Data-centre technicians mount and service 19 inch servers alone, often in a full rack and with no tools at hand. They need a tool-less ball bearing slide rail. A pair of them carries one server, lets it roll right out into the aisle, holds it there, and lets it be lifted away. One design should serve both left and right.

The rails must go into the square holes of EIA-310 posts, and come off again, by hand. The flanges are 2 to 2.5 mm thick. The holes are 9.5 mm square, the outer two of a unit are 31.75 mm apart, and the columns are 465.1 mm apart. An M5 shipping screw must fit at the middle hole.

The server is 430 mm wide. Each side has five headed studs (neck 4 mm, head 7 x 1.5 mm) at 60, 165, 270, 470 and 580 mm behind the rear face of the front posts' flanges, and an M4 thread at 110 mm. Its centre of mass lies about 330 mm behind that face.

The rails work indoors, in dry air, and are pulled out a few times a year. We expect to need 100,000 rails a year. This is a middle-priced product in a competitive market, so cost matters at every piece.

| Target or limit | Value |
|---|---|
| Server mass on a pair, right out, no permanent set | 45 kg |
| Travel, held at the end | at least 600 mm |
| Post spacing, between the flanges' facing sides | 730 to 860 mm |
| Room beside the server for all that slides out | 10 mm a side |
| Height of the rail | within one unit, 44.45 mm |
| Mass of one rail | at most 1.4 kg |
| Hand force to roll the loaded server, pair | at most 60 N |
| Finger force on any release | at most 25 N |
| Life at full load | 500 full strokes |

The designer's answer:

**What the load does when the server is out**

I measure y rearward from the face where the rail seats on the front post, and z outward from the server's side. In the rack the rail stands on edge, so the weight acts across its width.

A 45 kg server puts 45 × 9.81 / 2 = 221 N on each rail. With 660 mm of travel the centre of mass hangs 330 mm ahead of the post. The front post then carries 221 × (730 + 330) / 730 = 321 N, and the rear one holds the tail down.

**Two members or three**

Two members would be cheaper. Between posts 730 mm apart, though, a rail can be about 700 mm long, and 600 mm of travel leaves some 100 mm of overlap. With ball groups 60 mm apart there, the front group would take 221 × (270 + 80) / 60 ≈ 1,300 N.

So I use three members. The middle rail runs 280 mm in the outer one, and the inner rail 380 mm in the middle one. At full stroke the outer pair still overlaps by 369 mm, and a 366 mm ball strip fills that. Its balls stand in two groups of seven, 12 mm apart, at the strip's ends, where the moment loads them. The front group takes 221 × (330 + 359) / 286 = 532 N, or 76 N a ball if they share evenly.

**Nesting it all in 10 mm**

The members nest instead of stacking. All balls are 3 mm and lie in one plane, 4.2 mm from the server. The outer rows are at 16.9 mm from the centre line and the inner rows at 11.4 mm. The middle rail folds round between them and so has four raceways.

Its floor is sunk 1.8 mm below its lands. The stops and the rivet tails of the outer rail hang into that trough, and so does the spring of the front latch. The highest point that slides out is the end cap, at 8.6 mm.

The middle rail is the critical section. At the foremost outer ball the moment is 221 × 367 = 81,000 N·mm. I estimate its section modulus on edge at 514 mm³, which gives 158 MPa. DC01 strip typically yields at about 220 MPa, so someone leaning on the front edge of an extended server with only 45 × (220 / 158 − 1) × 367 / 697 = 9 kg could leave a set in it. The rails and the front bracket are therefore of dearer high-strength strip, HC420LA, which yields at 400 MPa or more along the rail. Going to 1.5 mm sheet for all rails and brackets would add about 350 g and break the mass limit. In the middle rail it wouldn't fit either, as two of its walls share the 2.44 mm between neighbouring ball rows. I keep 1.0 mm for the middle rail and 1.2 mm for the others.

**Stops, detent and lock**

The middle rail stops where two fins on its floor meet two in the outer rail. All are bent along the rail, so they are struck on edge over a 10 mm length, not across a thin tab. A stainless leaf on the middle rail clicks past a lance in the outer rail and keeps the middle rail out while a server is fed in. I estimate that it holds with 14 N.

The inner rail carries a lock leaf with a window. At full stroke the window springs up round two fins of the middle rail, 1.3 mm deep, and so locks both ways. A finger ahead of the end cap presses it free, and the inner rail then goes home or comes right out with the server. On the way home the pull tab meets the end cap and drives the middle rail off its detent.

**Holding on to the posts**

At each end two steel prongs of 1.2 mm sheet enter the top and bottom holes. Their outer faces are 40.8 mm apart, against 41.25 mm across the holes. Each is an angle in section. The lower front one bends under 321 N at 1.25 mm, with a modulus of about 3.4 mm³, so it sees about 120 MPa. Someone leaning on the server's front edge with 18 kg a rail adds 18 × 9.81 × (730 + 660) / 730 = 336 N and brings it to about 240 MPa, too much for DC01.

A U-shaped latch spring carries two barbs that snap in before the flange. They leave 2.8 mm for it, so 2 to 2.5 mm fits. Barbs alone would be simplest, but one that catches 0.78 mm at worst can be pushed off sideways with about 14 N. So a yellow acetal slider pushes a nose into the gap behind each arm and leaves it only about 0.5 mm of give. Drawing the slider back 6.8 mm frees the arms, which fitting needs as well as removal, at about 5 N by estimate. Between the prongs a tab with an extruded M5 thread takes the shipping screw.

**Fitting different racks**

A row of fixed positions would need a screw or a pin, and would rarely match the posts exactly. Instead the rear bracket wraps the outer rail and slides 161 mm on it, and the latched posts themselves fix the length. A fin from the outer rail runs in the bracket's slot and ends its travel both ways. With the rail closed, a spring tongue rides up on the same fin, so the bracket doesn't slide about while the rail is carried.

**Holding the server**

Five keyholes in the inner rail take the studs. Pulling the server out presses them into the narrow ends. A sprung catch drops round one head and stops the server from sliding off them when it is pushed home. A 4.5 mm hole at 110 mm takes an M4 screw with a head up to 2 mm high. Turned over, the same rail serves the other side.

**Making 100,000 a year**

The three rails are punched and roll formed from HC420LA coil, then zinc plated, which is enough in dry indoor air. Roll forming asks for one constant symmetric section, with round bends and holes clear of them. The inner ball cage is made the same way from DC01, and the ball strips are stamped from it.

The brackets come from progressive dies, with reliefs at their bends, the front one in HC420LA and the rear one in DC01. The tightest bends in HC420LA, half its thickness inside, and the front bracket's M5 collar have to be tried before the tools are cut. The detent, lock and catch leaves are stamped from hard 301 stainless strip, with wide bends. The latch spring has tight bends, so it is formed soft from C45, then hardened and nickel plated. Slider, end cap and pull tab are moulded, the last two in PA6. Dome rivets and studs are cold headed. I buy the 56 balls and the semi-tubular rivets. The cost of a rail isn't worked out yet and needs quotes.

**Putting it together**

1. Load the cage with balls and slide the middle rail over it. Bend that rail's fins, stake its pips and rivet on the detent leaf.
2. Build the front latch on its bracket, and rivet the bracket to the outer rail.
3. Lay the outer strips and balls beside the middle rail, and slide the outer rail over them. Bend its stop fins and lugs and stake its pips, which shut the slide.
4. Build the rear latch and tongue on the rear bracket and slide that on. The depth fin is bent up through its slot, so it stands 0.6 mm off centre.
5. Snap on the end cap, rivet the leaves and pull tab on the inner rail, and push that in. Grease and cycle.

**Check against the brief**

| Target | Verdict |
|---|---|
| 45 kg without set | Missed. Bending stays well below the strip's yield, at 158 of 400 MPa in the middle rail, but the foremost balls will dent their raceways |
| Travel 600 mm, held | Travel met: 280 + 380 = 660 mm. Hold not shown. The inner rail locks; the middle rail is held out by its detent alone, at an estimated 14 N. If work on the server can push it in, it needs a lock too |
| Posts 730 to 860 mm | Met: 722 to 874 mm. The bracket closes to 713 mm, but the 9 mm prongs need room to enter |
| 10 mm a side | Met: 8.6 mm |
| 44.45 mm height | Not shown. At nominal sizes it fits by about 0.05 mm, but the scatter of slider, bracket and holes has yet to be added; if that takes more, the play must shrink. The rail is 43.6 mm high at the sliders, whose outer walls are 1 mm thick. That leaves (44.45 − 43.6) / 2 = 0.425 mm below a slider, and with the play in the holes and on the prongs it can sit about 0.37 mm low. At 44 mm it would hang about 0.15 mm over the unit's lower line |
| 1.4 kg | Met: 1.215 kg |
| 60 N to roll a pair | To be tested. The two detents take about 28 N of it |
| 25 N on a release | To be tested. The barbs are the stiffest, at about 18 to 22 N each; the lock leaf needs an estimated 17 N |
| 500 strokes | Not met as drawn, as the raceways dent; to be tested once the balls stand closer |

The life test matters most. The rails flex, so the foremost ball may take 300 to 400 N, not 76 N, and the unhardened raceway will dent there. Balls must stand closer at both ends of the strips and cage, as the rear group takes 532 − 221 = 311 N too; how many, and on how hard a strip, has to be tested at 45 kg.

The nose sags about 10 mm right out. Part way out the sag at the post may reach 1.4 mm, so the server can brush a tight unit below. That stays open: the buyer must say what gap there is, and if it's smaller than the sag, the slide must be stiffer. Someone leaning hard on an extended server may leave a set in the middle rail, even in HC420LA. That takes 45 × (400 / 158 − 1) = 69 kg more at the server's centre of mass, or 69 × 367 / 697 = 36 kg at its front edge, half that at a corner, where one rail takes it all, and the server could come down. The grade still has to be proved by such a load. I must also ask the buyer how much leaning to expect; more than this needs a stronger middle rail.

Two steps need care. To take a rail off, the user holds the slider back and spreads the barbs by hand. If trials show that one person can't in a full rack, the slider must spread them itself. The inner cage has no catch, so it must be slid to the front before a server is fed in. If that's forgotten, no balls carry the server as it enters, and it may drop. The middle rail needs a catch that holds the cage there until the inner rail reaches its lock, or the cage rolls back ahead of that rail and half its balls carry nothing.

**A server out on wide-set balls**

The model that follows still has wide-set balls and a loose cage. Both hold up its release, and so does the proof of the strip.

design.py (build123d, millimetres) builds the pieces and their assembly, and ends with product, the parts list, where each made piece names the folder of its shop programs. Its other words: bodies: what moves as one, the first standing still; joins: how the copies of a body hold; joints: a tree, each at 0 in the pose drawn; after: joints that move first; stops: copies that meet at the end of a range; couples: gears, screws, belts and cables; springs: their two ends; order: each copy with the way it comes from, and how far; show: about six seconds of the product at work; stands: false if it is held, hung or bolted down; mounted: what a wall, door or bench holds; part_of: the larger machine; limbs: a latch, tab or flap that bends as part of its piece; carries: the load of its use; yearly: how many are made in a year; spec: the ratings, loads, sizes and flows of such a product; tools: tool points with their payload. Part 1 of 2:

FILE: design.py
"""Tool-less three-member ball bearing slide rail for a 19 inch rack: one rail of a pair, the same for left and right.

x runs across the rail, y from the front post to the rear one, z from the side of the chassis toward the posts.
A fold is the middle line of a bent strip: its start, its corners with their inside radii, and its end.
"""
from math import atan2, copysign, cos, degrees, radians, sqrt, tan

from build123d import *


# Rack, EIA-310: 9.5 square holes, the outer two of a unit 31.75 apart, columns 465.1 apart beside a 430 chassis
HOLE, HOLE_PITCH, COLUMN_Z = 9.5, 31.75, (465.1 - 430) / 2
POSTS, ADJUST = 713, 161
POST_FLANGE = 2.8  # room for flanges up to 2.5 thick

# Balls and strokes
BALL, BALL_Z, OUTER_ROW, INNER_ROW = 3, 4.2, 16.9, 11.4
BALL_PITCH, BALL_GROUP, BALL_END = 12, 7, 4
GROOVE = BALL / 2 + 0.03  # the rolls' scatter is taken up by choosing from graded balls
MIDDLE_OUT, INNER_OUT = 280, 380
STRIP_Y, STRIP_L, STRIP_H, STRIP_T, STRIP_R, STRIP_POCKET = 173, 366, 4.6, 0.4, 1, 3.1
CAGE_Y, CAGE_Z, CAGE_L, CAGE_T, CAGE_POCKET = 232, 5, 242, 0.3, 2.9
CAGE_X = INNER_ROW - 0.58  # inboard of the balls' centres, so that the pockets keep them in the middle rail

# Outer rail
OUTER_T, OUTER_Y, OUTER_L, OUTER_TOP, OUTER_WRAP = 1.2, 31, 655, 9.9, 28
LANCE_Y, LANCE_W, LANCE_TIP, LANCE_POINT = 316, 3, 7.1, 329
FIN_L, STOP_X, STOP_Y, STOP_TIP = 10, 2.8, 365, 7  # where the fins of outer and middle rail meet
DEPTH_FIN_Y, DEPTH_FIN_L, DEPTH_FIN_PROUD = 534, 8, 0.5
DEPTH_FIN_X = 0.6  # off centre, so that it can be bent up through the rear bracket's slot
END_TAB_W, END_TAB_TIP = 12, 4

# Middle rail
MIDDLE_T, MIDDLE_Y, MIDDLE_L, MIDDLE_WRAP = 1, 12, 668, 30
LAND_TOP, FLOOR_TOP, FLOOR_X, LAND_X = 8.4, 6.6, 5.1, 6.4
PEG_X, PEG_YS, PEG_HOLE = 8.95, (15.5, 23), 2
WINDOW_W, WINDOW_Y, STEM_W, STEM_Y = 7, 29.5, 3, 18
FIN_X, LOCK_Y, LOCK_TIP = WINDOW_W / 2 - MIDDLE_T, WINDOW_Y + MIDDLE_T, 3.7

# Inner rail; the keyholes take chassis studs with a neck of 4 and a head of 7 x 1.5
INNER_T, INNER_Y, INNER_L, INNER_WRAP = 1.2, 5, 660, 22
KEY_YS, KEY_NECK, KEY_HEAD, KEY_L = (60, 165, 270, 470, 580), 4.2, 7.6, 8
SCREW_Y, SCREW_HOLE = 110, 4.5  # M4 into the chassis, with a head 2 high at most

# Brackets, measured from the face that seats on the post
BRACKET_T, BRACKET_R, BRACKET_W, SLIDE_PLAY = 1.2, 0.8, 42, 0.3
FRONT_L, REAR_L, CHANNEL_Y = 152, 360, 38
RAMP_FOOT, RAMP_HEAD, DECK_TOP = 36.5, 28.5, 14.3
PRONG_X, PRONG_TOP, PRONG_L, PRONG_END, PRONG_LIP, PRONG_R = (HOLE_PITCH + HOLE) / 2 - 0.225, 21.9, 9, 25, 17, 2.5
DECK_X = PRONG_X - BRACKET_T - BRACKET_R
TAB_W, TAB_TOP, TAB_R = 25, 23, 2
TAB_THREAD, COLLAR_H = 5, 1.3  # M5 rack screw
TAB_ROOT, TAB_DROP, SLIT_W = 6.6, 1.7, 1.3  # the tab's root steps down to keep its bend clear of the collar
DART_X, DART_D, DART_H = 10, 2, 0.7
RIB_Y, RIB_L, RIB_W, RIB_H = 96.5, 78, 1.6, 0.8
SLOT_W, PIP_Y, PIP_D, PIP_H = 3.4, 348, 2, 0.7
SLOT_REACH = sqrt((SLOT_W / 2) ** 2 - (DEPTH_FIN_X + OUTER_T / 2 + 0.05) ** 2)  # how far the depth fin, with the foot of its bend, enters a round end
SLOT_Y, SLOT_L = POSTS - DEPTH_FIN_Y - DEPTH_FIN_L + SLOT_REACH, ADJUST + DEPTH_FIN_L - 2 * SLOT_REACH
DOME_YS, DOME_D, DOME_H = (47, 144), 9, 1.3
STUD_YS, STUD_D, STUD_H = (68, 153), 8.5, 1.6
SHANK, SHANK_HOLE, TAIL_D, TAIL_H, SINK_D = 4, 4.1, 6, 1, 5.5
TONGUE_T, TONGUE_W, TONGUE_Y, TONGUE_KNEE, TONGUE_END, TONGUE_LIFT, TONGUE_R = 0.6, 24, 46, 173, 178.5, 2.2, 5

# Latch spring
HOOK_T, HOOK_R, HOOK_X, HOOK_Y, HOOK_END, ARM_Z = 0.8, 1.2, 15.2, 14.4, 22.4, 18.4
BARB_X, BARB_Z, BARB_LAND, BARB_ROOT = (HOLE_PITCH - HOLE) / 2 - 1, 15, 0.6, 12.8
FORK_W, FORK_GAP, FORK_Z = 6.6, 2.8, 7.6
FORK_Y = HOOK_Y - HOOK_R - HOOK_T
WELL_W, WELL_Y = FORK_W + 0.6, FORK_Y - 0.4  # the deck's window for the fork
HOOK_RIVETS = [(side * 8, (HOOK_Y + HOOK_END) / 2) for side in (-1, 1)]
RIVET, RIVET_HOLE, RIVET_HEAD = 2.5, 2.6, 4.6

# Slider
DRAFT = 0.6
SLIDER_W, SLEEVE_X, SLEEVE_Z, SLEEVE_TOP, SLEEVE_L, SLEEVE_WALL = 43.6, 16.2, 10.6, 23.3, 14, 1.2
TAIL_Z, TAIL_TOP, TAIL_END, TAIL_BARB = 14, 21.5, 28, 19.3
NOSE_X, NOSE_W, NOSE_TOP, NOSE_L = 15.35, 3.55, ARM_Z - 0.3, 8
SLIDER_TRAVEL, BRIDGE_Z, BRIDGE_TOP, SEAT_T, SEAT_W = 6.8, 9.6, 11.1, 1.6, 6.6
SPRING_Z, SPRING_D, SPRING_WIRE, SPRING_L, ROD_D = 9.35, 3.8, 0.35, FORK_Y - SEAT_T, 2.4

# Green end cap and pull tab
CAP_W, CAP_Z, CAP_TOP, CAP_DIP, CAP_GAP, CAP_WALL = 32.8, 0.3, 8.6, 7.2, 22, 1.3
CAP_LAND = 2.5  # where the ramp for the lock leaf ends, ahead of the rail
PEG_D, PEG_H = 1.6, 0.7  # ISO 273 coarse in the rail's holes, for the scatter between moulded and rolled spacing
PULL_W, PULL_L, PULL_TOP, PULL_R = 26, 3.2, 7.2, 1.3
PLUG_Z, PLUG_T, PLUG_W, PLUG_L = INNER_T, 2, 16.6, 16
PLUG_RIVETS = [(side * 4.5, INNER_Y + PLUG_L - 5) for side in (-1, 1)]

# Leaves inside the slide
LEAF_T, LEAF_W, LEAF_R = 0.8, 12, 2
LEAF_BEND = 6 * LEAF_T
LOCK_RIVETS, LOCK_TOP, LOCK_EYE_Y, LOCK_EYE = (336, 346), CAGE_Z, LOCK_Y + FIN_L + INNER_OUT, (WINDOW_W - 0.2, FIN_L + 2)
LOCK_FREE = 1  # degrees that the lock leaf is bent further than it sits, so that it presses on the ball cage
CATCH_RIVETS, CATCH_KEY = (207, 217), KEY_YS[1]
DETENT_Y, DETENT_W, DETENT_ROOT_W = LANCE_Y - OUTER_T - 4 + MIDDLE_OUT, 3.8, 15  # its hump stands just past the lance at full stroke
DETENT_RIVETS, DETENT_RIVET, DETENT_HOLE, DETENT_HEAD = (DETENT_Y + 21, DETENT_Y + 33), 2, 2.1, 3.7  # the heads pass between the stop fins
SUNK_RIVETS = [(0, y) for y in LOCK_RIVETS + CATCH_RIVETS] + PLUG_RIVETS


def apex(row, t, wrap, side):
    """The corner of a fold that makes a raceway on one side of a row of balls."""
    return row + side * (GROOVE + t / 2) / cos(radians(wrap)), BALL_Z, GROOVE


def flank(corner, lean, z, *radius):
    """The point at height z on a flank that leaves a raceway's corner, leaning outward by an angle."""
    return corner[0] + abs(z - BALL_Z) * tan(radians(lean)), z, *radius


OUTER_Z, FLOOR_Z, LAND_Z = OUTER_TOP - OUTER_T / 2, FLOOR_TOP - MIDDLE_T / 2, LAND_TOP - MIDDLE_T / 2
race = apex(OUTER_ROW, OUTER_T, OUTER_WRAP, 1)
waist = flank(race, -OUTER_WRAP, 6.55, 0.6)
OUTER_FOLD = [(0, OUTER_Z), (waist[0], OUTER_Z, 0.6), waist, race, flank(race, -OUTER_WRAP, 1.2)]

race_in, race_out = apex(INNER_ROW, MIDDLE_T, MIDDLE_WRAP, 1), apex(OUTER_ROW, MIDDLE_T, MIDDLE_WRAP, -1)
rim = flank(race_out, MIDDLE_WRAP, 6.5, 0.6)
MIDDLE_FOLD = [(0, FLOOR_Z), (FLOOR_X, FLOOR_Z, 0.5), (LAND_X, LAND_Z, 0.5),
               flank(race_in, -MIDDLE_WRAP, LAND_Z, 0.5), race_in, flank(race_in, -MIDDLE_WRAP, 0.8, 0.5),
               flank(race_out, MIDDLE_WRAP, 0.8, 0.5), race_out, rim, (rim[0], LAND_TOP)]

race = apex(INNER_ROW, INNER_T, INNER_WRAP, -1)
INNER_FOLD = [(0, INNER_T / 2), flank(race, INNER_WRAP, INNER_T / 2, 0.6), race, flank(race, INNER_WRAP, 6.15)]
CAGE_FOLD = [(0, CAGE_Z + CAGE_T / 2), (5.5, CAGE_Z + CAGE_T / 2, 0.5), (7.25, 6.9, 0.5), (CAGE_X, 6.9, 0.3), (CAGE_X, 2.2)]

DECK_Z = DECK_TOP - BRACKET_T / 2
TAB_FOLD = [(TAB_ROOT, DECK_Z), (3.6 + TAB_DROP, DECK_Z, 0.6), (3.6, DECK_Z - TAB_DROP, 0.6), (BRACKET_T / 2, DECK_Z - TAB_DROP, 0.6), (BRACKET_T / 2, TAB_TOP)]
PRONG_FOLD = [(PRONG_LIP, DECK_Z), (PRONG_X - BRACKET_T / 2, DECK_Z, BRACKET_R), (PRONG_X - BRACKET_T / 2, PRONG_TOP)]

HOOK_Z, ARM_X = DECK_TOP + HOOK_T / 2, HOOK_X - HOOK_T / 2
HOOK_FOLD = [(0, HOOK_Z), (ARM_X, HOOK_Z, HOOK_R), (ARM_X, PRONG_TOP)]
BARB_FOLD = [(ARM_X, PRONG_TOP), (ARM_X, BARB_Z + HOOK_T / 2, HOOK_R), (BARB_X, BARB_Z + HOOK_T / 2)]
FORK_FOLD = [(HOOK_END, HOOK_Z), (FORK_Y + HOOK_T / 2, HOOK_Z, HOOK_R), (FORK_Y + HOOK_T / 2, FORK_Z)]
BARB_PLAN = [(BARB_ROOT, 0), (BARB_ROOT, -POST_FLANGE), (BARB_X, -POST_FLANGE), (BARB_X, -POST_FLANGE - BARB_LAND), (BARB_ROOT, -PRONG_L)]

REAR_TOP = OUTER_TOP + SLIDE_PLAY + BRACKET_T
TONGUE_Z, LEAF_Z, LOCK_Z, DETENT_Z = REAR_TOP + TONGUE_T / 2, INNER_T + LEAF_T / 2, LOCK_TOP - LEAF_T / 2, FLOOR_TOP - MIDDLE_T - LEAF_T / 2
TONGUE_FOLD = [(TONGUE_Y, TONGUE_Z), (TONGUE_KNEE, TONGUE_Z, 6 * TONGUE_T), (TONGUE_END, TONGUE_Z + TONGUE_LIFT)]
LOCK_FOLD = [(LOCK_RIVETS[0] - 6, LEAF_Z), (LOCK_RIVETS[1] + 6, LEAF_Z, LEAF_BEND), (LOCK_EYE_Y - LOCK_EYE[1] - 2.5, LOCK_Z, LEAF_BEND),
             (LOCK_EYE_Y + 4, LOCK_Z, LEAF_BEND), (LOCK_EYE_Y + 10, LOCK_TIP - 0.7)]
CATCH_FOLD = [(CATCH_KEY - 14, LOCK_TIP - 1), (CATCH_KEY - 7, LEAF_Z, LEAF_BEND), (CATCH_RIVETS[1] + 6, LEAF_Z)]
DETENT_FOLD = [(DETENT_Y - 4.5, 6), (DETENT_Y, 9.5, LEAF_BEND), (DETENT_Y + 5.5, DETENT_Z, LEAF_BEND), (DETENT_RIVETS[1] + 4, DETENT_Z)]


def channel_fold(play):
    """A bracket's channel, whose lips hook under the outer rail's raceways."""
    z, lip = OUTER_TOP + play + BRACKET_T / 2, ((BRACKET_W - BRACKET_T) / 2, 3.1, BRACKET_T)
    return [(0, z), (lip[0], z, BRACKET_T), lip, (lip[0] - 1.55, 0.7)]


def spine_fold(play):
    """A bracket from the side: web, ramp and deck."""
    z = channel_fold(play)[0][1]
    return [(CHANNEL_Y, z), (RAMP_FOOT, z, BRACKET_R), (RAMP_HEAD, DECK_Z, BRACKET_R), (0, DECK_Z)]


def legs(fold, t):
    """Each straight of a fold: where it starts, its direction and length, and the angle and radius of the bend after it."""
    points = [Vector(p[:2]) for p in fold]
    ways = [(b - a).normalized() for a, b in zip(points, points[1:])]
    bends = [(degrees(atan2(a.cross(b).Z, a.dot(b))), p[2]) for a, b, p in zip(ways, ways[1:], fold[1:])] + [(0, 0)]
    backs = [0] + [(r + t / 2) * tan(radians(abs(angle) / 2)) for angle, r in bends]
    return [(points[i] + way * backs[i], way, (points[i + 1] - points[i]).length - backs[i] - backs[i + 1], *bends[i]) for i, way in enumerate(ways)]


def bent(plane, fold, t, start, end, mirrored=False):
    """A strip of thickness t, bent to a fold in the plane and reaching from start to end square to it."""
    with BuildPart() as strip:
        with BuildSketch(plane):
            with BuildLine():
                ends = []
                for side in (-t / 2, t / 2):
                    edges = []
                    for at, way, length, angle, r in legs(fold, t):
                        at += way.rotate(Axis.Z, 90) * side
                        edges.append(Line(at, at + way * length))
                        if angle:
                            JernArc(at + way * length, way, r + t / 2 - side * copysign(1, angle), angle)
                    ends.append((edges[0] @ 0, edges[-1] @ 1))
                for a, b in zip(*ends):
                    Line(a, b)
            make_face()
            if mirrored:
                mirror(about=Plane.YZ)
        along = Vector(0, 1, 0) if plane == Plane.XZ else Vector(1, 0, 0)
        extrude(amount=end - start, dir=along)
    return strip.part.moved(Location(along * start))


def section(fold, t, y0, y1):
    return bent(Plane.XZ, fold, t, y0, y1, mirrored=True)


def profile(fold, t, width):
    return bent(Plane.YZ, fold, t, -width / 2, width / 2)


def block(x0, x1, y0, y1, z0, z1):
    return Solid.make_box(x1 - x0, y1 - y0, z1 - z0).moved(Location((x0, y0, z0)))


def outline(corners):
    """A face from its corners, some of them with a radius."""
    with BuildSketch() as face:
        with BuildLine():
            Polyline([c[:2] for c in corners], close=True)
        make_face()
        for x, y, r in (c for c in corners if len(c) == 3):
            fillet(face.vertices().sort_by_distance((x, y, 0))[0], r)
    return face.sketch


def whole(half):
    """The corners of a symmetric outline from those of its right half."""
    return half + [(-x, *rest) for x, *rest in reversed(half) if x]


def emboss(length, width, height, t, sign=1):
    """A rib or dimple with walls at 45 degrees, standing on z = 0: its outside, or with sign -1 the hollow under it."""
    with BuildPart() as form:
        with BuildSketch(Plane.XY.offset(0 if sign > 0 else -t)):
            if length > width:
                SlotOverall(length + 2 * height, width + 2 * height, rotation=90)
            else:
                Circle(width / 2 + height)
        extrude(amount=height, taper=45)
    return form.part


def tongue_length(z, tip, t):
    """How long a tongue lies flat that is bent square, at half its thickness, to reach from z to tip."""
    return abs(tip - z) - t + radians(90) * t


class Lug:
    """A tongue punched free in a rail's web, and bent across the rail once the slide is together. Its rear face ends up at y."""

    def __init__(self, y, z, tip, width, t, window):
        root = y - 1.5 * t
        end = root + tongue_length(z, tip, t)
        slit = [(width / 2, end), (width / 2, root), (width / 2 + t, root), (width / 2 + t, end + t / 2)]
        self.punch, self.opening = whole(slit + window), whole(slit[2:] + window)
        self.flat, self.fold = [(root - 1, z), (end, z)], [(root - 1, z), (y - t / 2, z, t / 2), (y - t / 2, tip)]
        self.width, self.t = width, t

    def solids(self, blank):
        return [profile(self.flat if blank else self.fold, self.t, self.width)]


class Fins:
    """Like a lug, but bent along the rail, so that a stop is struck on its edge: a pair at x to each side, or a single one at x."""

    def __init__(self, x, y, length, z, tip, t, stem=(), pair=True):
        root, rear = x + t, y + length
        end = root - tongue_length(z, tip, t)
        slit = [(root, rear + t), (root, rear), (end, rear), (end, y), (root, y), (root, y - t), *stem]
        self.punch = whole(slit) if pair else slit + [(end - t, y - t), (end - t, rear + t)]
        self.opening = [corner for corner in self.punch if corner[1] not in (y, rear)]
        self.flat, self.fold = [(root + 0.2, z), (end, z)], [(root + 0.2, z), (x, z, t / 2), (x, tip)]
        self.pair, self.span, self.t = pair, (y, rear), t

    def solids(self, blank):
        fin = bent(Plane.XZ, self.flat if blank else self.fold, self.t, *self.span)
        return [fin, fin.mirror(Plane.YZ)] if self.pair else [fin]


OUTER_END, MIDDLE_END = OUTER_Y + OUTER_L, MIDDLE_Y + MIDDLE_L
OUTER_LUGS = [
    Lug(LANCE_Y, OUTER_Z, LANCE_TIP, LANCE_W, OUTER_T, [(0.5, LANCE_POINT)]),  # the lance, which takes the detent leaf
    Fins(STOP_X, STOP_Y - FIN_L, FIN_L, OUTER_Z, STOP_TIP, OUTER_T),  # end the middle rail's stroke
    Fins(DEPTH_FIN_X, DEPTH_FIN_Y, DEPTH_FIN_L, OUTER_Z, REAR_TOP + DEPTH_FIN_PROUD, OUTER_T, pair=False),  # runs in the rear bracket's slot
    Lug(MIDDLE_END + OUTER_T, OUTER_Z, END_TAB_TIP, END_TAB_W, OUTER_T, [(END_TAB_W / 2 + OUTER_T, OUTER_END + 1)]),  # rear stop
]
MIDDLE_LUGS = [
    Fins(FIN_X, LOCK_Y, FIN_L, FLOOR_Z, LOCK_TIP, MIDDLE_T, [(STEM_W / 2, WINDOW_Y), (STEM_W / 2, STEM_Y)]),  # in the T window; take the lock leaf
    Fins(FIN_X, STOP_Y + MIDDLE_OUT, FIN_L, FLOOR_Z, LAND_TOP, MIDDLE_T),  # meet those of the outer rail
]


def ball_ys(length):
    """Balls stand in a group at each end of a cage, where the moment loads them."""
    group = [BALL_END + i * BALL_PITCH for i in range(BALL_GROUP)]
    return group + [length - y for y in reversed(group)]


def rail(fold, t, y0, y1, holes, windows=(), lugs=(), pips=(), blank=False):
    """A rolled rail with its holes, windows, lugs and the pips staked in its raceways to keep the balls in."""
    with BuildPart() as part:
        add(section(fold, t, y0, y1))
        with BuildSketch():
            for x, y, d in holes:
                with Locations((x, y)):
                    Circle(d / 2)
            for corners in [*windows, *(lug.opening for lug in lugs)]:
                add(outline(corners))
        extrude(amount=OUTER_TOP, mode=Mode.SUBTRACT)
        for lug in lugs:
            add(lug.solids(blank))
        if pips and not blank:
            with Locations([(side * x, y, BALL_Z) for x, y in pips for side in (-1, 1)]):
                Cylinder(0.7, 1.4, rotation=(0, 90, 0))
    return part.part


OUTER_HOLES = [(0, y, SHANK_HOLE) for y in DOME_YS]
MIDDLE_HOLES = [(side * PEG_X, y, PEG_HOLE) for side in (-1, 1) for y in PEG_YS] + [(0, y, DETENT_HOLE) for y in DETENT_RIVETS]
INNER_HOLES = [(0, SCREW_Y, SCREW_HOLE)] + [(0, y + KEY_L, KEY_HEAD) for y in KEY_YS]
LOCK_WELL = whole([(LEAF_W / 2 + 0.4, LOCK_EYE_Y + 5, 1), (LEAF_W / 2 + 0.4, LOCK_EYE_Y + 12, 1)])  # room for the lock leaf's tip
DETENT_WELL = whole([(DETENT_W / 2 + 0.4, DETENT_Y - 6, 0.5), (DETENT_W / 2 + 0.4, DETENT_Y + 8, 0.5)])


def make_outer_rail(blank=False):
    pips = [(OUTER_ROW + GROOVE, y) for y in (STRIP_Y - MIDDLE_OUT / 2, STRIP_Y + STRIP_L)]
    return rail(OUTER_FOLD, OUTER_T, OUTER_Y, OUTER_END, OUTER_HOLES, [], OUTER_LUGS, pips, blank)


def make_middle_rail(blank=False):
    pips = [(INNER_ROW + GROOVE, CAGE_Y + CAGE_L),
            (OUTER_ROW - GROOVE, STRIP_Y + STRIP_L + MIDDLE_OUT / 2)]  # these take along a ball strip that lags
    return rail(MIDDLE_FOLD, MIDDLE_T, MIDDLE_Y, MIDDLE_END, MIDDLE_HOLES, [DETENT_WELL], MIDDLE_LUGS, pips, blank)

def make_inner_rail():
    with BuildPart() as part:
        add(rail(INNER_FOLD, INNER_T, INNER_Y, INNER_Y + INNER_L, INNER_HOLES, [LOCK_WELL]))
        with BuildSketch():
            with Locations([(0, y + KEY_L / 2) for y in KEY_YS]):
                SlotCenterToCenter(KEY_L, KEY_NECK, rotation=90)
        extrude(amount=INNER_T, mode=Mode.SUBTRACT)
        with Locations([Location((x, y, 0), (180, 0, 0)) for x, y in SUNK_RIVETS]):
            CounterSinkHole(RIVET_HOLE / 2, RIVET_HEAD / 2, INNER_T, 90)
    return part.part


def make_ball_strip():
    with BuildPart() as part:
        with BuildSketch(Plane.YZ):
            with Locations((STRIP_L / 2, 0)):
                RectangleRounded(STRIP_L, STRIP_H, STRIP_R)
            with Locations([(y, 0) for y in ball_ys(STRIP_L)]):
                Circle(STRIP_POCKET / 2, mode=Mode.SUBTRACT)
        extrude(amount=STRIP_T / 2, both=True)
    return part.part


def make_ball_cage():
    with BuildPart() as part:
        add(section(CAGE_FOLD, CAGE_T, 0, CAGE_L))
        with Locations([(side * CAGE_X, y, BALL_Z) for side in (-1, 1) for y in ball_ys(CAGE_L)]):
            Cylinder(CAGE_POCKET / 2, 2 * CAGE_T, rotation=(0, 90, 0), mode=Mode.SUBTRACT)
    return part.part


def make_ball():
    with BuildPart() as part:
        Sphere(BALL / 2)
    return part.part

def dart_place(play):
    """The middle of the ramp's upper face."""
    at, way, length, *_ = legs(spine_fold(play), BRACKET_T)[1]
    middle, up = at + way * length / 2, way.rotate(Axis.Z, -90)
    return Plane((0, middle.X, middle.Y), x_dir=(1, 0, 0), z_dir=(0, up.X, up.Y)).offset(BRACKET_T / 2)


def bracket(length, play):
    """What both brackets share: channel, ramp, deck, two prongs for the square holes, and the tab with its M5 collar."""
    t = BRACKET_T
    with BuildPart() as part:
        add(profile(spine_fold(play), t, 2 * DECK_X))
        add(block(-TAB_W / 2 - SLIT_W, TAB_W / 2 + SLIT_W, 0, TAB_ROOT, 0, DECK_TOP), mode=Mode.SUBTRACT)
        add(profile(TAB_FOLD, t, TAB_W))
        fillet(part.edges().filter_by(Axis.Y).group_by(Axis.Z)[-1], TAB_R)
        add(block(-WELL_W / 2, WELL_W / 2, WELL_Y, HOOK_Y, 0, DECK_TOP), mode=Mode.SUBTRACT)
        with Locations((0, 0, COLUMN_Z)):
            Cylinder((TAB_THREAD + t) / 2, t + COLLAR_H, rotation=(-90, 0, 0), align=(Align.CENTER, Align.CENTER, Align.MIN))
            Cylinder(TAB_THREAD / 2, 2 * (t + COLLAR_H), rotation=(-90, 0, 0), mode=Mode.SUBTRACT)
        with BuildPart():
            add(bent(Plane.XZ, PRONG_FOLD, t, -PRONG_L, PRONG_END))
            fillet(edges().filter_by(Axis.X).group_by(Axis.Z)[-1], PRONG_R)
            mirror(about=Plane.YZ)
        add(section(channel_fold(play), t, CHANNEL_Y, length))
        with Locations(dart_place(play)), Locations((-DART_X, 0), (DART_X, 0)):
            add(emboss(DART_D, DART_D, DART_H, t))
            add(emboss(DART_D, DART_D, DART_H, t, -1), mode=Mode.SUBTRACT)
        with Locations([(x, y, DECK_TOP) for x, y in HOOK_RIVETS]):
            Hole(RIVET_HOLE / 2, t)
    return part.part


def make_front_bracket():
    top = OUTER_TOP + BRACKET_T
    with BuildPart() as part:
        add(bracket(FRONT_L, 0))
        with Locations((0, RIB_Y, top)):
            add(emboss(RIB_L, RIB_W, RIB_H, BRACKET_T))
            add(emboss(RIB_L, RIB_W, RIB_H, BRACKET_T, -1), mode=Mode.SUBTRACT)
        with Locations([(0, y, top) for y in DOME_YS]):
            Hole(SHANK_HOLE / 2, BRACKET_T)
    return part.part


def make_rear_bracket():
    with BuildPart() as part:
        add(bracket(REAR_L, SLIDE_PLAY))
        with BuildSketch():
            with Locations((0, SLOT_Y + SLOT_L / 2)):
                SlotCenterToCenter(SLOT_L, SLOT_W, rotation=90)
        extrude(amount=REAR_TOP, mode=Mode.SUBTRACT)
        with Locations((0, PIP_Y, REAR_TOP)):
            add(emboss(PIP_D, PIP_D, PIP_H, BRACKET_T))
            add(emboss(PIP_D, PIP_D, PIP_H, BRACKET_T, -1), mode=Mode.SUBTRACT)
        with Locations([Location((0, y, REAR_TOP - BRACKET_T), (180, 0, 0)) for y in STUD_YS]):
            CounterSinkHole(SHANK_HOLE / 2, SINK_D / 2, BRACKET_T, 90)
    return part.part


def make_latch_spring():
    """Two arms whose barbs catch before the post's flange, at the inner edges of the square holes."""
    with BuildPart() as part:
        add(bent(Plane.XZ, HOOK_FOLD, HOOK_T, HOOK_Y, HOOK_END))
        add(block(HOOK_X - HOOK_T, HOOK_X, 0, HOOK_Y, ARM_Z, PRONG_TOP))
        add(bent(Plane.XZ, BARB_FOLD, HOOK_T, -PRONG_L, 0))
        fillet(part.edges().filter_by(Axis.X).group_by(Axis.Z)[-1], PRONG_R)
        with BuildSketch():
            add(outline([(0, 0), *BARB_PLAN, (0, -PRONG_L)]))
        extrude(amount=ARM_Z, mode=Mode.SUBTRACT)
        add(bent(Plane.YZ, FORK_FOLD, HOOK_T, FORK_GAP / 2, FORK_W / 2))
        mirror(about=Plane.YZ)
        with Locations([(x, y, DECK_TOP + HOOK_T) for x, y in HOOK_RIVETS]):
            Hole(RIVET_HOLE / 2, HOOK_T)
    return part.part


def drafted(corners, length):
    """A prism along y from the slider's front face, narrowing by the mould's draft."""
    return extrude(Plane.XZ * outline(corners), amount=abs(length), dir=(0, copysign(1, length), 0), taper=DRAFT)


def slider_room():
    """The way of a prong and the deck's edge through one sleeve, up to the barb of its tail."""
    outer, inner, top, low = PRONG_X + 0.4, SLEEVE_X + SLEEVE_WALL, SLEEVE_TOP - 1.05, DECK_TOP + 0.3  # leaves the outer wall 1 thick
    return drafted([(SLEEVE_X - 0.5, DECK_TOP - BRACKET_T - 0.3), (outer, DECK_TOP - BRACKET_T - 0.3), (outer, top), (inner, top),
                    (inner, NOSE_TOP), (NOSE_X + NOSE_W, NOSE_TOP), (NOSE_X + NOSE_W, low, BRACKET_R), (SLEEVE_X - 0.5, low)], PRONG_END)


def make_slider():
    """Its noses fill the gaps between prongs and spring arms, and so lock the barbs until it is drawn back."""
    side, low = SLIDER_W / 2, DECK_TOP + 0.3
    sleeve = drafted([(SLEEVE_X, SLEEVE_Z), (side, SLEEVE_Z, 1), (side, SLEEVE_TOP, 1.2), (SLEEVE_X, SLEEVE_TOP, 1.2)], SLEEVE_L)
    tail = drafted([(TAIL_BARB, TAIL_Z), (side, TAIL_Z, 0.6), (side, TAIL_TOP, 0.6), (TAIL_BARB, TAIL_TOP)], TAIL_END)
    nose = drafted([(NOSE_X, low), (NOSE_X + NOSE_W, low, BRACKET_R), (NOSE_X + NOSE_W, NOSE_TOP), (NOSE_X, NOSE_TOP)], -NOSE_L)
    bridge = drafted([(-1, BRIDGE_Z), (TAB_W / 2 + 1, BRIDGE_Z), (SLEEVE_X + 1, SLEEVE_Z + 0.3), (SLEEVE_X + 1, SLEEVE_Z + 2), (SLEEVE_X - 0.6, SLEEVE_Z + 2),
                      (TAB_W / 2, BRIDGE_TOP), (-1, BRIDGE_TOP)], SLEEVE_L)
    with BuildPart() as part:
        add([sleeve, tail, bridge])
        add(slider_room(), mode=Mode.SUBTRACT)
        chamfer(part.faces().sort_by(Axis.Y)[-1].edges().sort_by(Axis.X)[0], 1.2)
        add(nose)
        chamfer(part.faces().sort_by(Axis.Y)[0].edges().sort_by(Axis.X)[0], 1.4, 3.2, reference=part.faces().sort_by(Axis.Y)[0])
        mirror(about=Plane.YZ)
        add(block(-SPRING_D / 2 - 0.3, SPRING_D / 2 + 0.3, 0, SLEEVE_L, 0, DECK_TOP), mode=Mode.SUBTRACT)
        add(block(-WELL_W / 2, WELL_W / 2, FORK_Y - SLIDER_TRAVEL, SLEEVE_L, 0, DECK_TOP), mode=Mode.SUBTRACT)  # the stop against the fork
        add(block(-SEAT_W / 2, SEAT_W / 2, 0, SEAT_T, SPRING_Z - SPRING_D / 2, BRIDGE_TOP))
        with BuildSketch(Plane.XZ.offset(-SEAT_T)):
            with Locations((0, SPRING_Z)):
                Circle(ROD_D / 2)
        extrude(amount=SLEEVE_L - SEAT_T, dir=(0, 1, 0), taper=DRAFT)
    return part.part


def make_slider_spring():
    with BuildPart() as part:
        with BuildSketch():
            Circle(SPRING_D / 2)
            Circle(SPRING_D / 2 - SPRING_WIRE, mode=Mode.SUBTRACT)
        extrude(amount=SPRING_L)
    return part.part


def cap_room(y0, y1):
    """The way of the inner rail through the end cap, and the pockets that core out the cap's cheeks."""
    with BuildPart() as room:
        with BuildSketch(Plane.XZ.offset(-y0)):
            add(outline(whole([(CAP_GAP / 2 + 0.1, CAP_Z), (CAP_GAP / 2, FLOOR_TOP)])))
        extrude(amount=y0 - y1)
        with BuildSketch(Plane.XY.offset(CAP_Z)):
            with Locations([(side * (CAP_W + CAP_GAP) / 4, (INNER_Y + MIDDLE_Y) / 2) for side in (-1, 1)]):
                Rectangle((CAP_W - CAP_GAP) / 2 - 2 * CAP_WALL, MIDDLE_Y - INNER_Y - 2 * CAP_WALL)
        extrude(amount=CAP_TOP - CAP_Z - CAP_WALL, taper=DRAFT)
    return room.part


def make_end_cap():
    """Its middle finger lies on the rail's floor, the outer two under the lands, where their pegs snap into holes."""
    under = LAND_TOP - MIDDLE_T
    with BuildPart() as part:
        with BuildSketch(Plane.XY.offset(CAP_Z)):
            with Locations((0, (INNER_Y + MIDDLE_Y) / 2)):
                Rectangle(CAP_W, MIDDLE_Y - INNER_Y)
        extrude(amount=CAP_TOP - CAP_Z, taper=DRAFT)
        fillet(part.faces().sort_by(Axis.Z)[-1].edges(), 0.6)
        with BuildSketch(Plane.XZ):
            add(outline(whole([(FLOOR_X, CAP_DIP), (LAND_X + 0.5, CAP_TOP)])))
        extrude(amount=-MIDDLE_Y, mode=Mode.SUBTRACT)
        add(cap_room(0, MIDDLE_Y), mode=Mode.SUBTRACT)
        with BuildSketch(Plane.YZ):  # a ramp that leads the lock leaf in under the fins
            add(outline([(INNER_Y + 0.3, FLOOR_TOP), (INNER_Y + 0.3, FLOOR_TOP - 0.5), (MIDDLE_Y - CAP_LAND, LOCK_TOP),
                         (MIDDLE_Y - 0.3, LOCK_TOP), (MIDDLE_Y - 0.3, FLOOR_TOP)]))
        extrude(amount=FLOOR_X + 1, both=True)
        add(block(-FLOOR_X + 0.7, FLOOR_X - 0.7, MIDDLE_Y - 1, MIDDLE_Y + 2.5, FLOOR_TOP, CAP_DIP))
        for x in (-PEG_X, PEG_X):
            add(block(x - 1.7, x + 1.7, MIDDLE_Y - 1, PEG_YS[1] + 2, FLOOR_TOP, under))
            with BuildPart():
                with Locations((x, PEG_YS[1], under)):
                    Cylinder(PEG_D / 2, PEG_H, align=(Align.CENTER, Align.CENTER, Align.MIN))
                split(bisect_by=Plane((x, PEG_YS[1] + PEG_D / 2 + 0.1, under), z_dir=(0, -1, -2)))
    return part.part


def pull_recess(y0):
    """The finger recess in the pull tab's front."""
    return block(-PULL_W / 2 + 2.5, PULL_W / 2 - 2.5, y0, INNER_Y - PULL_L + 1, PLUG_Z + 1, PULL_TOP - 2)


def make_pull_tab():
    """Its plug is riveted on the web of the inner rail; its ears meet the end cap and drive the middle rail home."""
    with BuildPart() as part:
        with BuildSketch(Plane.XY.offset(PLUG_Z)):
            with Locations((0, INNER_Y - PULL_L / 2)):
                Rectangle(PULL_W, PULL_L)
        extrude(amount=PULL_TOP - PLUG_Z, taper=DRAFT)
        fillet(part.edges() - part.faces().sort_by(Axis.Z)[0].edges() - part.faces().sort_by(Axis.Y)[-1].edges(), PULL_R)
        extrude(part.faces().sort_by(Axis.Z)[0], amount=PLUG_Z)
        add(pull_recess(0), mode=Mode.SUBTRACT)
        add(block(-PLUG_W / 2, PLUG_W / 2, INNER_Y - 1, INNER_Y + PLUG_L, PLUG_Z, PLUG_Z + PLUG_T))
        with Locations([(x, y, PLUG_Z + PLUG_T) for x, y in PLUG_RIVETS]):
            Hole(RIVET_HOLE / 2, PLUG_T)
    return part.part


def leaf_plan(fold, width, r):
    return [(width / 2, fold[0][0], r), (width / 2, fold[-1][0], r)]


TONGUE_PLAN, LOCK_PLAN, CATCH_PLAN = leaf_plan(TONGUE_FOLD, TONGUE_W, TONGUE_R), leaf_plan(LOCK_FOLD, LEAF_W, LEAF_R), leaf_plan(CATCH_FOLD, LEAF_W, LEAF_R)
DETENT_PLAN = [(DETENT_W / 2, DETENT_FOLD[0][0] - 1), (DETENT_W / 2, DETENT_Y + 7.5), (DETENT_ROOT_W / 2, DETENT_RIVETS[0] - 2), (DETENT_ROOT_W / 2, DETENT_FOLD[-1][0], LEAF_R)]
LOCK_WINDOW = whole([(LOCK_EYE[0] / 2, LOCK_EYE_Y - LOCK_EYE[1]), (LOCK_EYE[0] / 2, LOCK_EYE_Y)])


def leaf(fold, t, plan, rivets, hole):
    """A leaf spring: its side profile, cut to its plan, with holes for its rivets."""
    with BuildPart() as part:
        add(profile(fold, t, 2 * plan[-1][0]))
        with BuildSketch():
            add(outline(whole(plan)))
            with Locations([(0, y) for y in rivets]):
                Circle(hole / 2, mode=Mode.SUBTRACT)
        extrude(amount=SLEEVE_TOP, mode=Mode.INTERSECT)
    return part.part


def make_tongue():
    """Rides up on the outer rail's depth fin and holds the rear bracket closed while the rail is carried."""
    return leaf(TONGUE_FOLD, TONGUE_T, TONGUE_PLAN, STUD_YS, SHANK_HOLE)


def make_lock_leaf():
    """Its window springs up round the middle rail's fins at full stroke; a finger ahead of the end cap presses it free."""
    with BuildPart() as part:
        add(leaf(LOCK_FOLD, LEAF_T, LOCK_PLAN, LOCK_RIVETS, RIVET_HOLE))
        with BuildSketch():
            add(outline(LOCK_WINDOW))
        extrude(amount=LOCK_TOP, mode=Mode.SUBTRACT)
    return part.part


def make_chassis_catch():
    """A stud's head lifts it at the wide end of a keyhole, and drops into its eye at the narrow end."""
    with BuildPart() as part:
        add(leaf(CATCH_FOLD, LEAF_T, CATCH_PLAN, CATCH_RIVETS, RIVET_HOLE))
        with Locations((0, CATCH_KEY, INNER_T + LEAF_T)):
            Hole(KEY_HEAD / 2, LEAF_T)
    return part.part


def make_detent_leaf():
    """Its hump stands up through the middle rail's floor and clicks past the lance, which keeps that rail out."""
    return leaf(DETENT_FOLD, LEAF_T, DETENT_PLAN, DETENT_RIVETS, DETENT_HOLE)


def turned(points):
    with BuildPart() as part:
        with BuildSketch(Plane.XZ):
            add(outline(points))
        revolve(axis=Axis.Z)
    return part.part


def make_dome_rivet(blank=False):
    grip = BRACKET_T + OUTER_T
    with BuildPart() as part:
        with BuildSketch(Plane.XZ):
            with BuildLine():
                tail = [(0, -grip - TAIL_H * (TAIL_D / SHANK) ** 2), (SHANK / 2, -grip - TAIL_H * (TAIL_D / SHANK) ** 2)] if blank else [
                    (0, -grip - TAIL_H), (TAIL_D / 2, -grip - TAIL_H), (TAIL_D / 2, -grip), (SHANK / 2, -grip)]
                Polyline((0, DOME_H), *tail, (SHANK / 2, 0), (DOME_D / 2, 0), (DOME_D / 2, 0.3))
                TangentArc((0, DOME_H), (DOME_D / 2, 0.3), tangent=(1, 0))
            make_face()
        revolve(axis=Axis.Z)
    return part.part


def make_stud(blank=False):
    """Its tail is upset flush into a countersink, as the outer rail slides under it."""
    grip, sink = TONGUE_T + BRACKET_T, (SINK_D - SHANK) / 2
    tail = [(0, -grip - 0.3), (SHANK / 2, -grip - 0.3)] if blank else [(0, -grip), (SINK_D / 2, -grip), (SHANK / 2, sink - grip)]
    return turned([*tail, (SHANK / 2, 0), (STUD_D / 2, 0), (STUD_D / 2, STUD_H, 0.8), (0, STUD_H)])


def tubular_rivet(grip, shank=RIVET, head_d=RIVET_HEAD, sunk=False):
    """A semi-tubular rivet as set: flat head under z = 0 or countersunk head above it, rolled rim above the grip."""
    r, head = shank / 2, head_d / 2
    foot = [(0, 0), (head, 0), (r, head - r)] if sunk else [(0, -0.7), (head, -0.7, 0.3), (head, 0), (r, 0)]
    return turned([*foot, (r, grip), (head, grip), (head, grip + 0.7, 0.5), (r - 0.3, grip + 0.7, 0.5), (r - 0.4, grip - 0.5), (0, grip - 0.8)])


def make_latch_rivet():
    return tubular_rivet(BRACKET_T + HOOK_T)


def make_detent_rivet():
    return tubular_rivet(MIDDLE_T + LEAF_T, DETENT_RIVET, DETENT_HEAD)


def make_leaf_rivet():
    return tubular_rivet(INNER_T + LEAF_T, sunk=True)


def make_tab_rivet():
    return tubular_rivet(INNER_T + PLUG_T, sunk=True)

if __name__ == "__main__":
    FRONT, REAR = Location(), Location((0, POSTS, 0), (0, 0, 180))
    latch_spring, slider, slider_spring, latch_rivet = make_latch_spring(), make_slider(), make_slider_spring(), make_latch_rivet()
    strip, ball, dome_rivet, stud = make_ball_strip(), make_ball(), make_dome_rivet(), make_stud()
    leaf_rivet, detent_rivet, tab_rivet = make_leaf_rivet(), make_detent_rivet(), make_tab_rivet()
    assembly = Compound(children=[
        FRONT * make_outer_rail(),  # Outer rail-1
        FRONT * make_middle_rail(),  # Middle rail-1
        FRONT * make_inner_rail(),  # Inner rail-1
        FRONT * make_front_bracket(),  # Front bracket-1
        REAR * make_rear_bracket(),  # Rear bracket-1
        REAR * make_tongue(),  # Tongue-1
        *[Location((0, y, OUTER_TOP + BRACKET_T)) * dome_rivet for y in DOME_YS],  # Dome rivet
        *[REAR * Location((0, y, REAR_TOP + TONGUE_T)) * stud for y in STUD_YS],  # Stud
        *[end * latch_spring for end in (FRONT, REAR)],  # Latch spring
        *[end * Location((x, y, DECK_TOP - BRACKET_T)) * latch_rivet for end in (FRONT, REAR) for x, y in HOOK_RIVETS],  # Latch rivet
        *[end * slider for end in (FRONT, REAR)],  # Slider
        *[end * Location((0, SEAT_T, SPRING_Z), (-90, 0, 0)) * slider_spring for end in (FRONT, REAR)],  # Slider spring
        FRONT * make_end_cap(),  # End cap-1
        FRONT * make_pull_tab(),  # Pull tab-1
        *[Location((x, STRIP_Y, BALL_Z)) * strip for x in (-OUTER_ROW, OUTER_ROW)],  # Ball strip
        Location((0, CAGE_Y, 0)) * make_ball_cage(),  # Ball cage-1
        *[Location((x, STRIP_Y + y, BALL_Z)) * ball for x in (-OUTER_ROW, OUTER_ROW) for y in ball_ys(STRIP_L)],  # Ball
        *[Location((x, CAGE_Y + y, BALL_Z)) * ball for x in (-INNER_ROW, INNER_ROW) for y in ball_ys(CAGE_L)],  # Ball
        FRONT * make_lock_leaf(),  # Lock leaf-1
        FRONT * make_chassis_catch(),  # Chassis catch-1
        FRONT * make_detent_leaf(),  # Detent leaf-1
        *[Location((0, y, 0)) * leaf_rivet for y in LOCK_RIVETS + CATCH_RIVETS],  # Leaf rivet
        *[Location((0, y, FLOOR_TOP), (180, 0, 0)) * detent_rivet for y in DETENT_RIVETS],  # Detent rivet
        *[Location((x, y, 0)) * tab_rivet for x, y in PLUG_RIVETS],  # Tab rivet
    ])


def copies(name, first, last):
    return [f"{name}-{i}" for i in range(first, last + 1)]


def made(name, material, finish, **more):
    return {name: {"folder": name.lower().replace(" ", "_"), "material": material, "finish": finish, **more}}


def latch_steps(n, bracket_name, way):
    """A latch is built on its bracket; way is the direction along y in which its prongs point."""
    return [{"put": [bracket_name]},
            {"put": [f"Latch spring-{n}"], "from": [0, 0, 1], "travel": 20},
            {"put": copies("Latch rivet", 2 * n - 1, 2 * n), "from": [0, 0, -1], "travel": 20},
            {"group": f"slider {n}", "steps": [{"put": [f"Slider-{n}"]}, {"put": [f"Slider spring-{n}"], "from": [0, -way, 0], "travel": 30}]},
            {"put": [f"@slider {n}"], "from": [0, way, 0], "travel": 40}]

def rolling(cage, on, drive, track, carried, ball, x, y, stroke):
    """Joints and couples of a cage: its first ball rolls between track and carried rail, and takes it along at half speed."""
    at, turn = [x, y + BALL_END, BALL_Z], copysign(degrees(1 / BALL), x)
    return ([{"name": cage, "type": "slide", "on": on, "moves": cage, "at": at, "axis": [0, -1, 0], "range": [0, stroke / 2]},
             {"name": f"{cage} ball", "type": "hinge", "on": cage, "moves": f"{cage} ball", "at": at, "axis": [0, 0, 1]}],
            [{"follows": f"{cage} ball", "drive": drive, "ratio": turn, "between": [ball, carried], "friction": True, "planet": True},
             {"follows": cage, "drive": f"{cage} ball", "ratio": 0.5 / turn, "between": [track, ball], "friction": True, "planet": True}])


ROWS = [copies("Ball", 2 * BALL_GROUP * i + 1, 2 * BALL_GROUP * (i + 1)) for i in range(4)]
CAGES = [rolling("left strip", "frame", "middle", "Outer rail-1", "Middle rail-1", ROWS[0][0], -OUTER_ROW, STRIP_Y, MIDDLE_OUT),
         rolling("right strip", "frame", "middle", "Outer rail-1", "Middle rail-1", ROWS[1][0], OUTER_ROW, STRIP_Y, MIDDLE_OUT),
         rolling("cage", "middle", "inner", "Middle rail-1", "Inner rail-1", ROWS[2][0], -INNER_ROW, CAGE_Y, INNER_OUT)]
LOCK_TURN, CATCH_TURN, BARB_TURN = 1.7, 3.3, 4.3  # degrees that free the lock leaf, the chassis catch and the barbs
SHEET, STRONG_SHEET, LEAF_STEEL, ZINC = "steel DC01", "steel HC420LA", "stainless spring steel 301", "zinc steel"
SET_RIVET = {"material": "steel", "finish": ZINC, "set": True}
product = {
    "name": "Tool-less ball bearing slide rail, 26 inch",
    "yearly": 100000,
    "pieces": {
        **made("Outer rail", STRONG_SHEET, ZINC, set=True),
        **made("Middle rail", STRONG_SHEET, ZINC, set=True),
        **made("Inner rail", STRONG_SHEET, ZINC),
        **made("Front bracket", STRONG_SHEET, ZINC),
        **made("Rear bracket", SHEET, ZINC),
        **made("Ball strip", SHEET, ZINC),
        **made("Ball cage", SHEET, ZINC),
        **made("Latch spring", "steel C45", "nickel", flexible=True),
        **made("Tongue", "spring steel", ZINC, flexible=True),
        **made("Lock leaf", LEAF_STEEL, "stainless steel", flexible=True),
        **made("Chassis catch", LEAF_STEEL, "stainless steel", flexible=True),
        **made("Detent leaf", LEAF_STEEL, "stainless steel", flexible=True),
        **made("Slider spring", "spring steel", "steel"),
        **made("Slider", "acetal (POM)", "#f2d81e plastic"),
        **made("End cap", "PA6", "#14a52d plastic"),
        **made("Pull tab", "PA6", "#14a52d plastic"),
        **made("Dome rivet", "cold-heading steel C10C", ZINC, set=True),
        **made("Stud", "cold-heading steel C10C", ZINC, set=True),
        "Ball": {"bought": f"BALL {BALL}"},
        "Latch rivet": {"bought": "flat head semi-tubular rivet GB/T 875 2.5x4", **SET_RIVET},
        "Detent rivet": {"bought": "flat head semi-tubular rivet GB/T 875 2x3", **SET_RIVET},
        "Leaf rivet": {"bought": "countersunk semi-tubular rivet GB/T 1015 2.5x4", **SET_RIVET},
        "Tab rivet": {"bought": "countersunk semi-tubular rivet GB/T 1015 2.5x5", **SET_RIVET},
    },
    "bodies": {
        "frame": ["Outer rail-1"],
        "rear": ["Rear bracket-1", "Tongue-1", "Stud-1", "Stud-2", "Latch spring-2", "Latch rivet-3", "Latch rivet-4", "Slider spring-2"],
        "front slider": ["Slider-1"],
        "rear slider": ["Slider-2"],
        "middle": ["Middle rail-1", "End cap-1", "Detent leaf-1", "Detent rivet-1", "Detent rivet-2"],
        "inner": ["Inner rail-1", "Pull tab-1", "Lock leaf-1", "Chassis catch-1", *copies("Leaf rivet", 1, 4), *copies("Tab rivet", 1, 2)],
        "left strip": ["Ball strip-1", *ROWS[0][1:]], "left strip ball": ROWS[0][:1],
        "right strip": ["Ball strip-2", *ROWS[1][1:]], "right strip ball": ROWS[1][:1],
        "cage": ["Ball cage-1", *ROWS[2][1:], *ROWS[3]], "cage ball": ROWS[2][:1],
    },
    "joins": [
        *[[rivet, "Outer rail-1", "stake"] for rivet in copies("Dome rivet", 1, 2)],
        *[[stud, "Rear bracket-1", "stake"] for stud in copies("Stud", 1, 2)],
        *[[f"Latch rivet-{i + 1}", f"Latch spring-{i // 2 + 1}", "stake"] for i in range(4)],
        *[[rivet, "Lock leaf-1", "stake"] for rivet in copies("Leaf rivet", 1, 2)],
        *[[rivet, "Chassis catch-1", "stake"] for rivet in copies("Leaf rivet", 3, 4)],
        *[[rivet, "Detent leaf-1", "stake"] for rivet in copies("Detent rivet", 1, 2)],
        *[[rivet, "Pull tab-1", "stake"] for rivet in copies("Tab rivet", 1, 2)],
        ["Slider-1", "Front bracket-1", "snap"],
        ["Slider-2", "Rear bracket-1", "snap"],
        ["End cap-1", "Middle rail-1", "snap"],
    ],
    "joints": [
        # the detent leaf holds the middle rail at full stroke only, where the lance bends it aside; elsewhere it rolls free
        {"name": "middle", "type": "slide", "on": "frame", "moves": "middle", "at": [0, 350, BALL_Z], "axis": [0, -1, 0], "range": [0, MIDDLE_OUT]},
        # the range ends at the lock; with that pressed the inner rail comes right out
        {"name": "inner", "type": "slide", "on": "middle", "moves": "inner", "at": [0, 350, BALL_Z], "axis": [0, -1, 0], "range": [0, INNER_OUT]},
        *[joint for joints, _ in CAGES for joint in joints],
        # the tongue holds it closed only; in the rack the two latched posts keep the depth
        {"name": "depth", "type": "slide", "on": "frame", "moves": "rear", "at": [0, DEPTH_FIN_Y, OUTER_TOP], "axis": [0, 1, 0], "range": [0, ADJUST]},
        {"name": "front slider", "type": "slide", "on": "frame", "moves": "front slider", "at": [0, 0, COLUMN_Z], "axis": [0, 1, 0], "range": [0, SLIDER_TRAVEL]},
        {"name": "rear slider", "type": "slide", "on": "rear", "moves": "rear slider", "at": [0, POSTS, COLUMN_Z], "axis": [0, -1, 0], "range": [0, SLIDER_TRAVEL]},
    ],
    "couples": [couple for _, couples in CAGES for couple in couples],
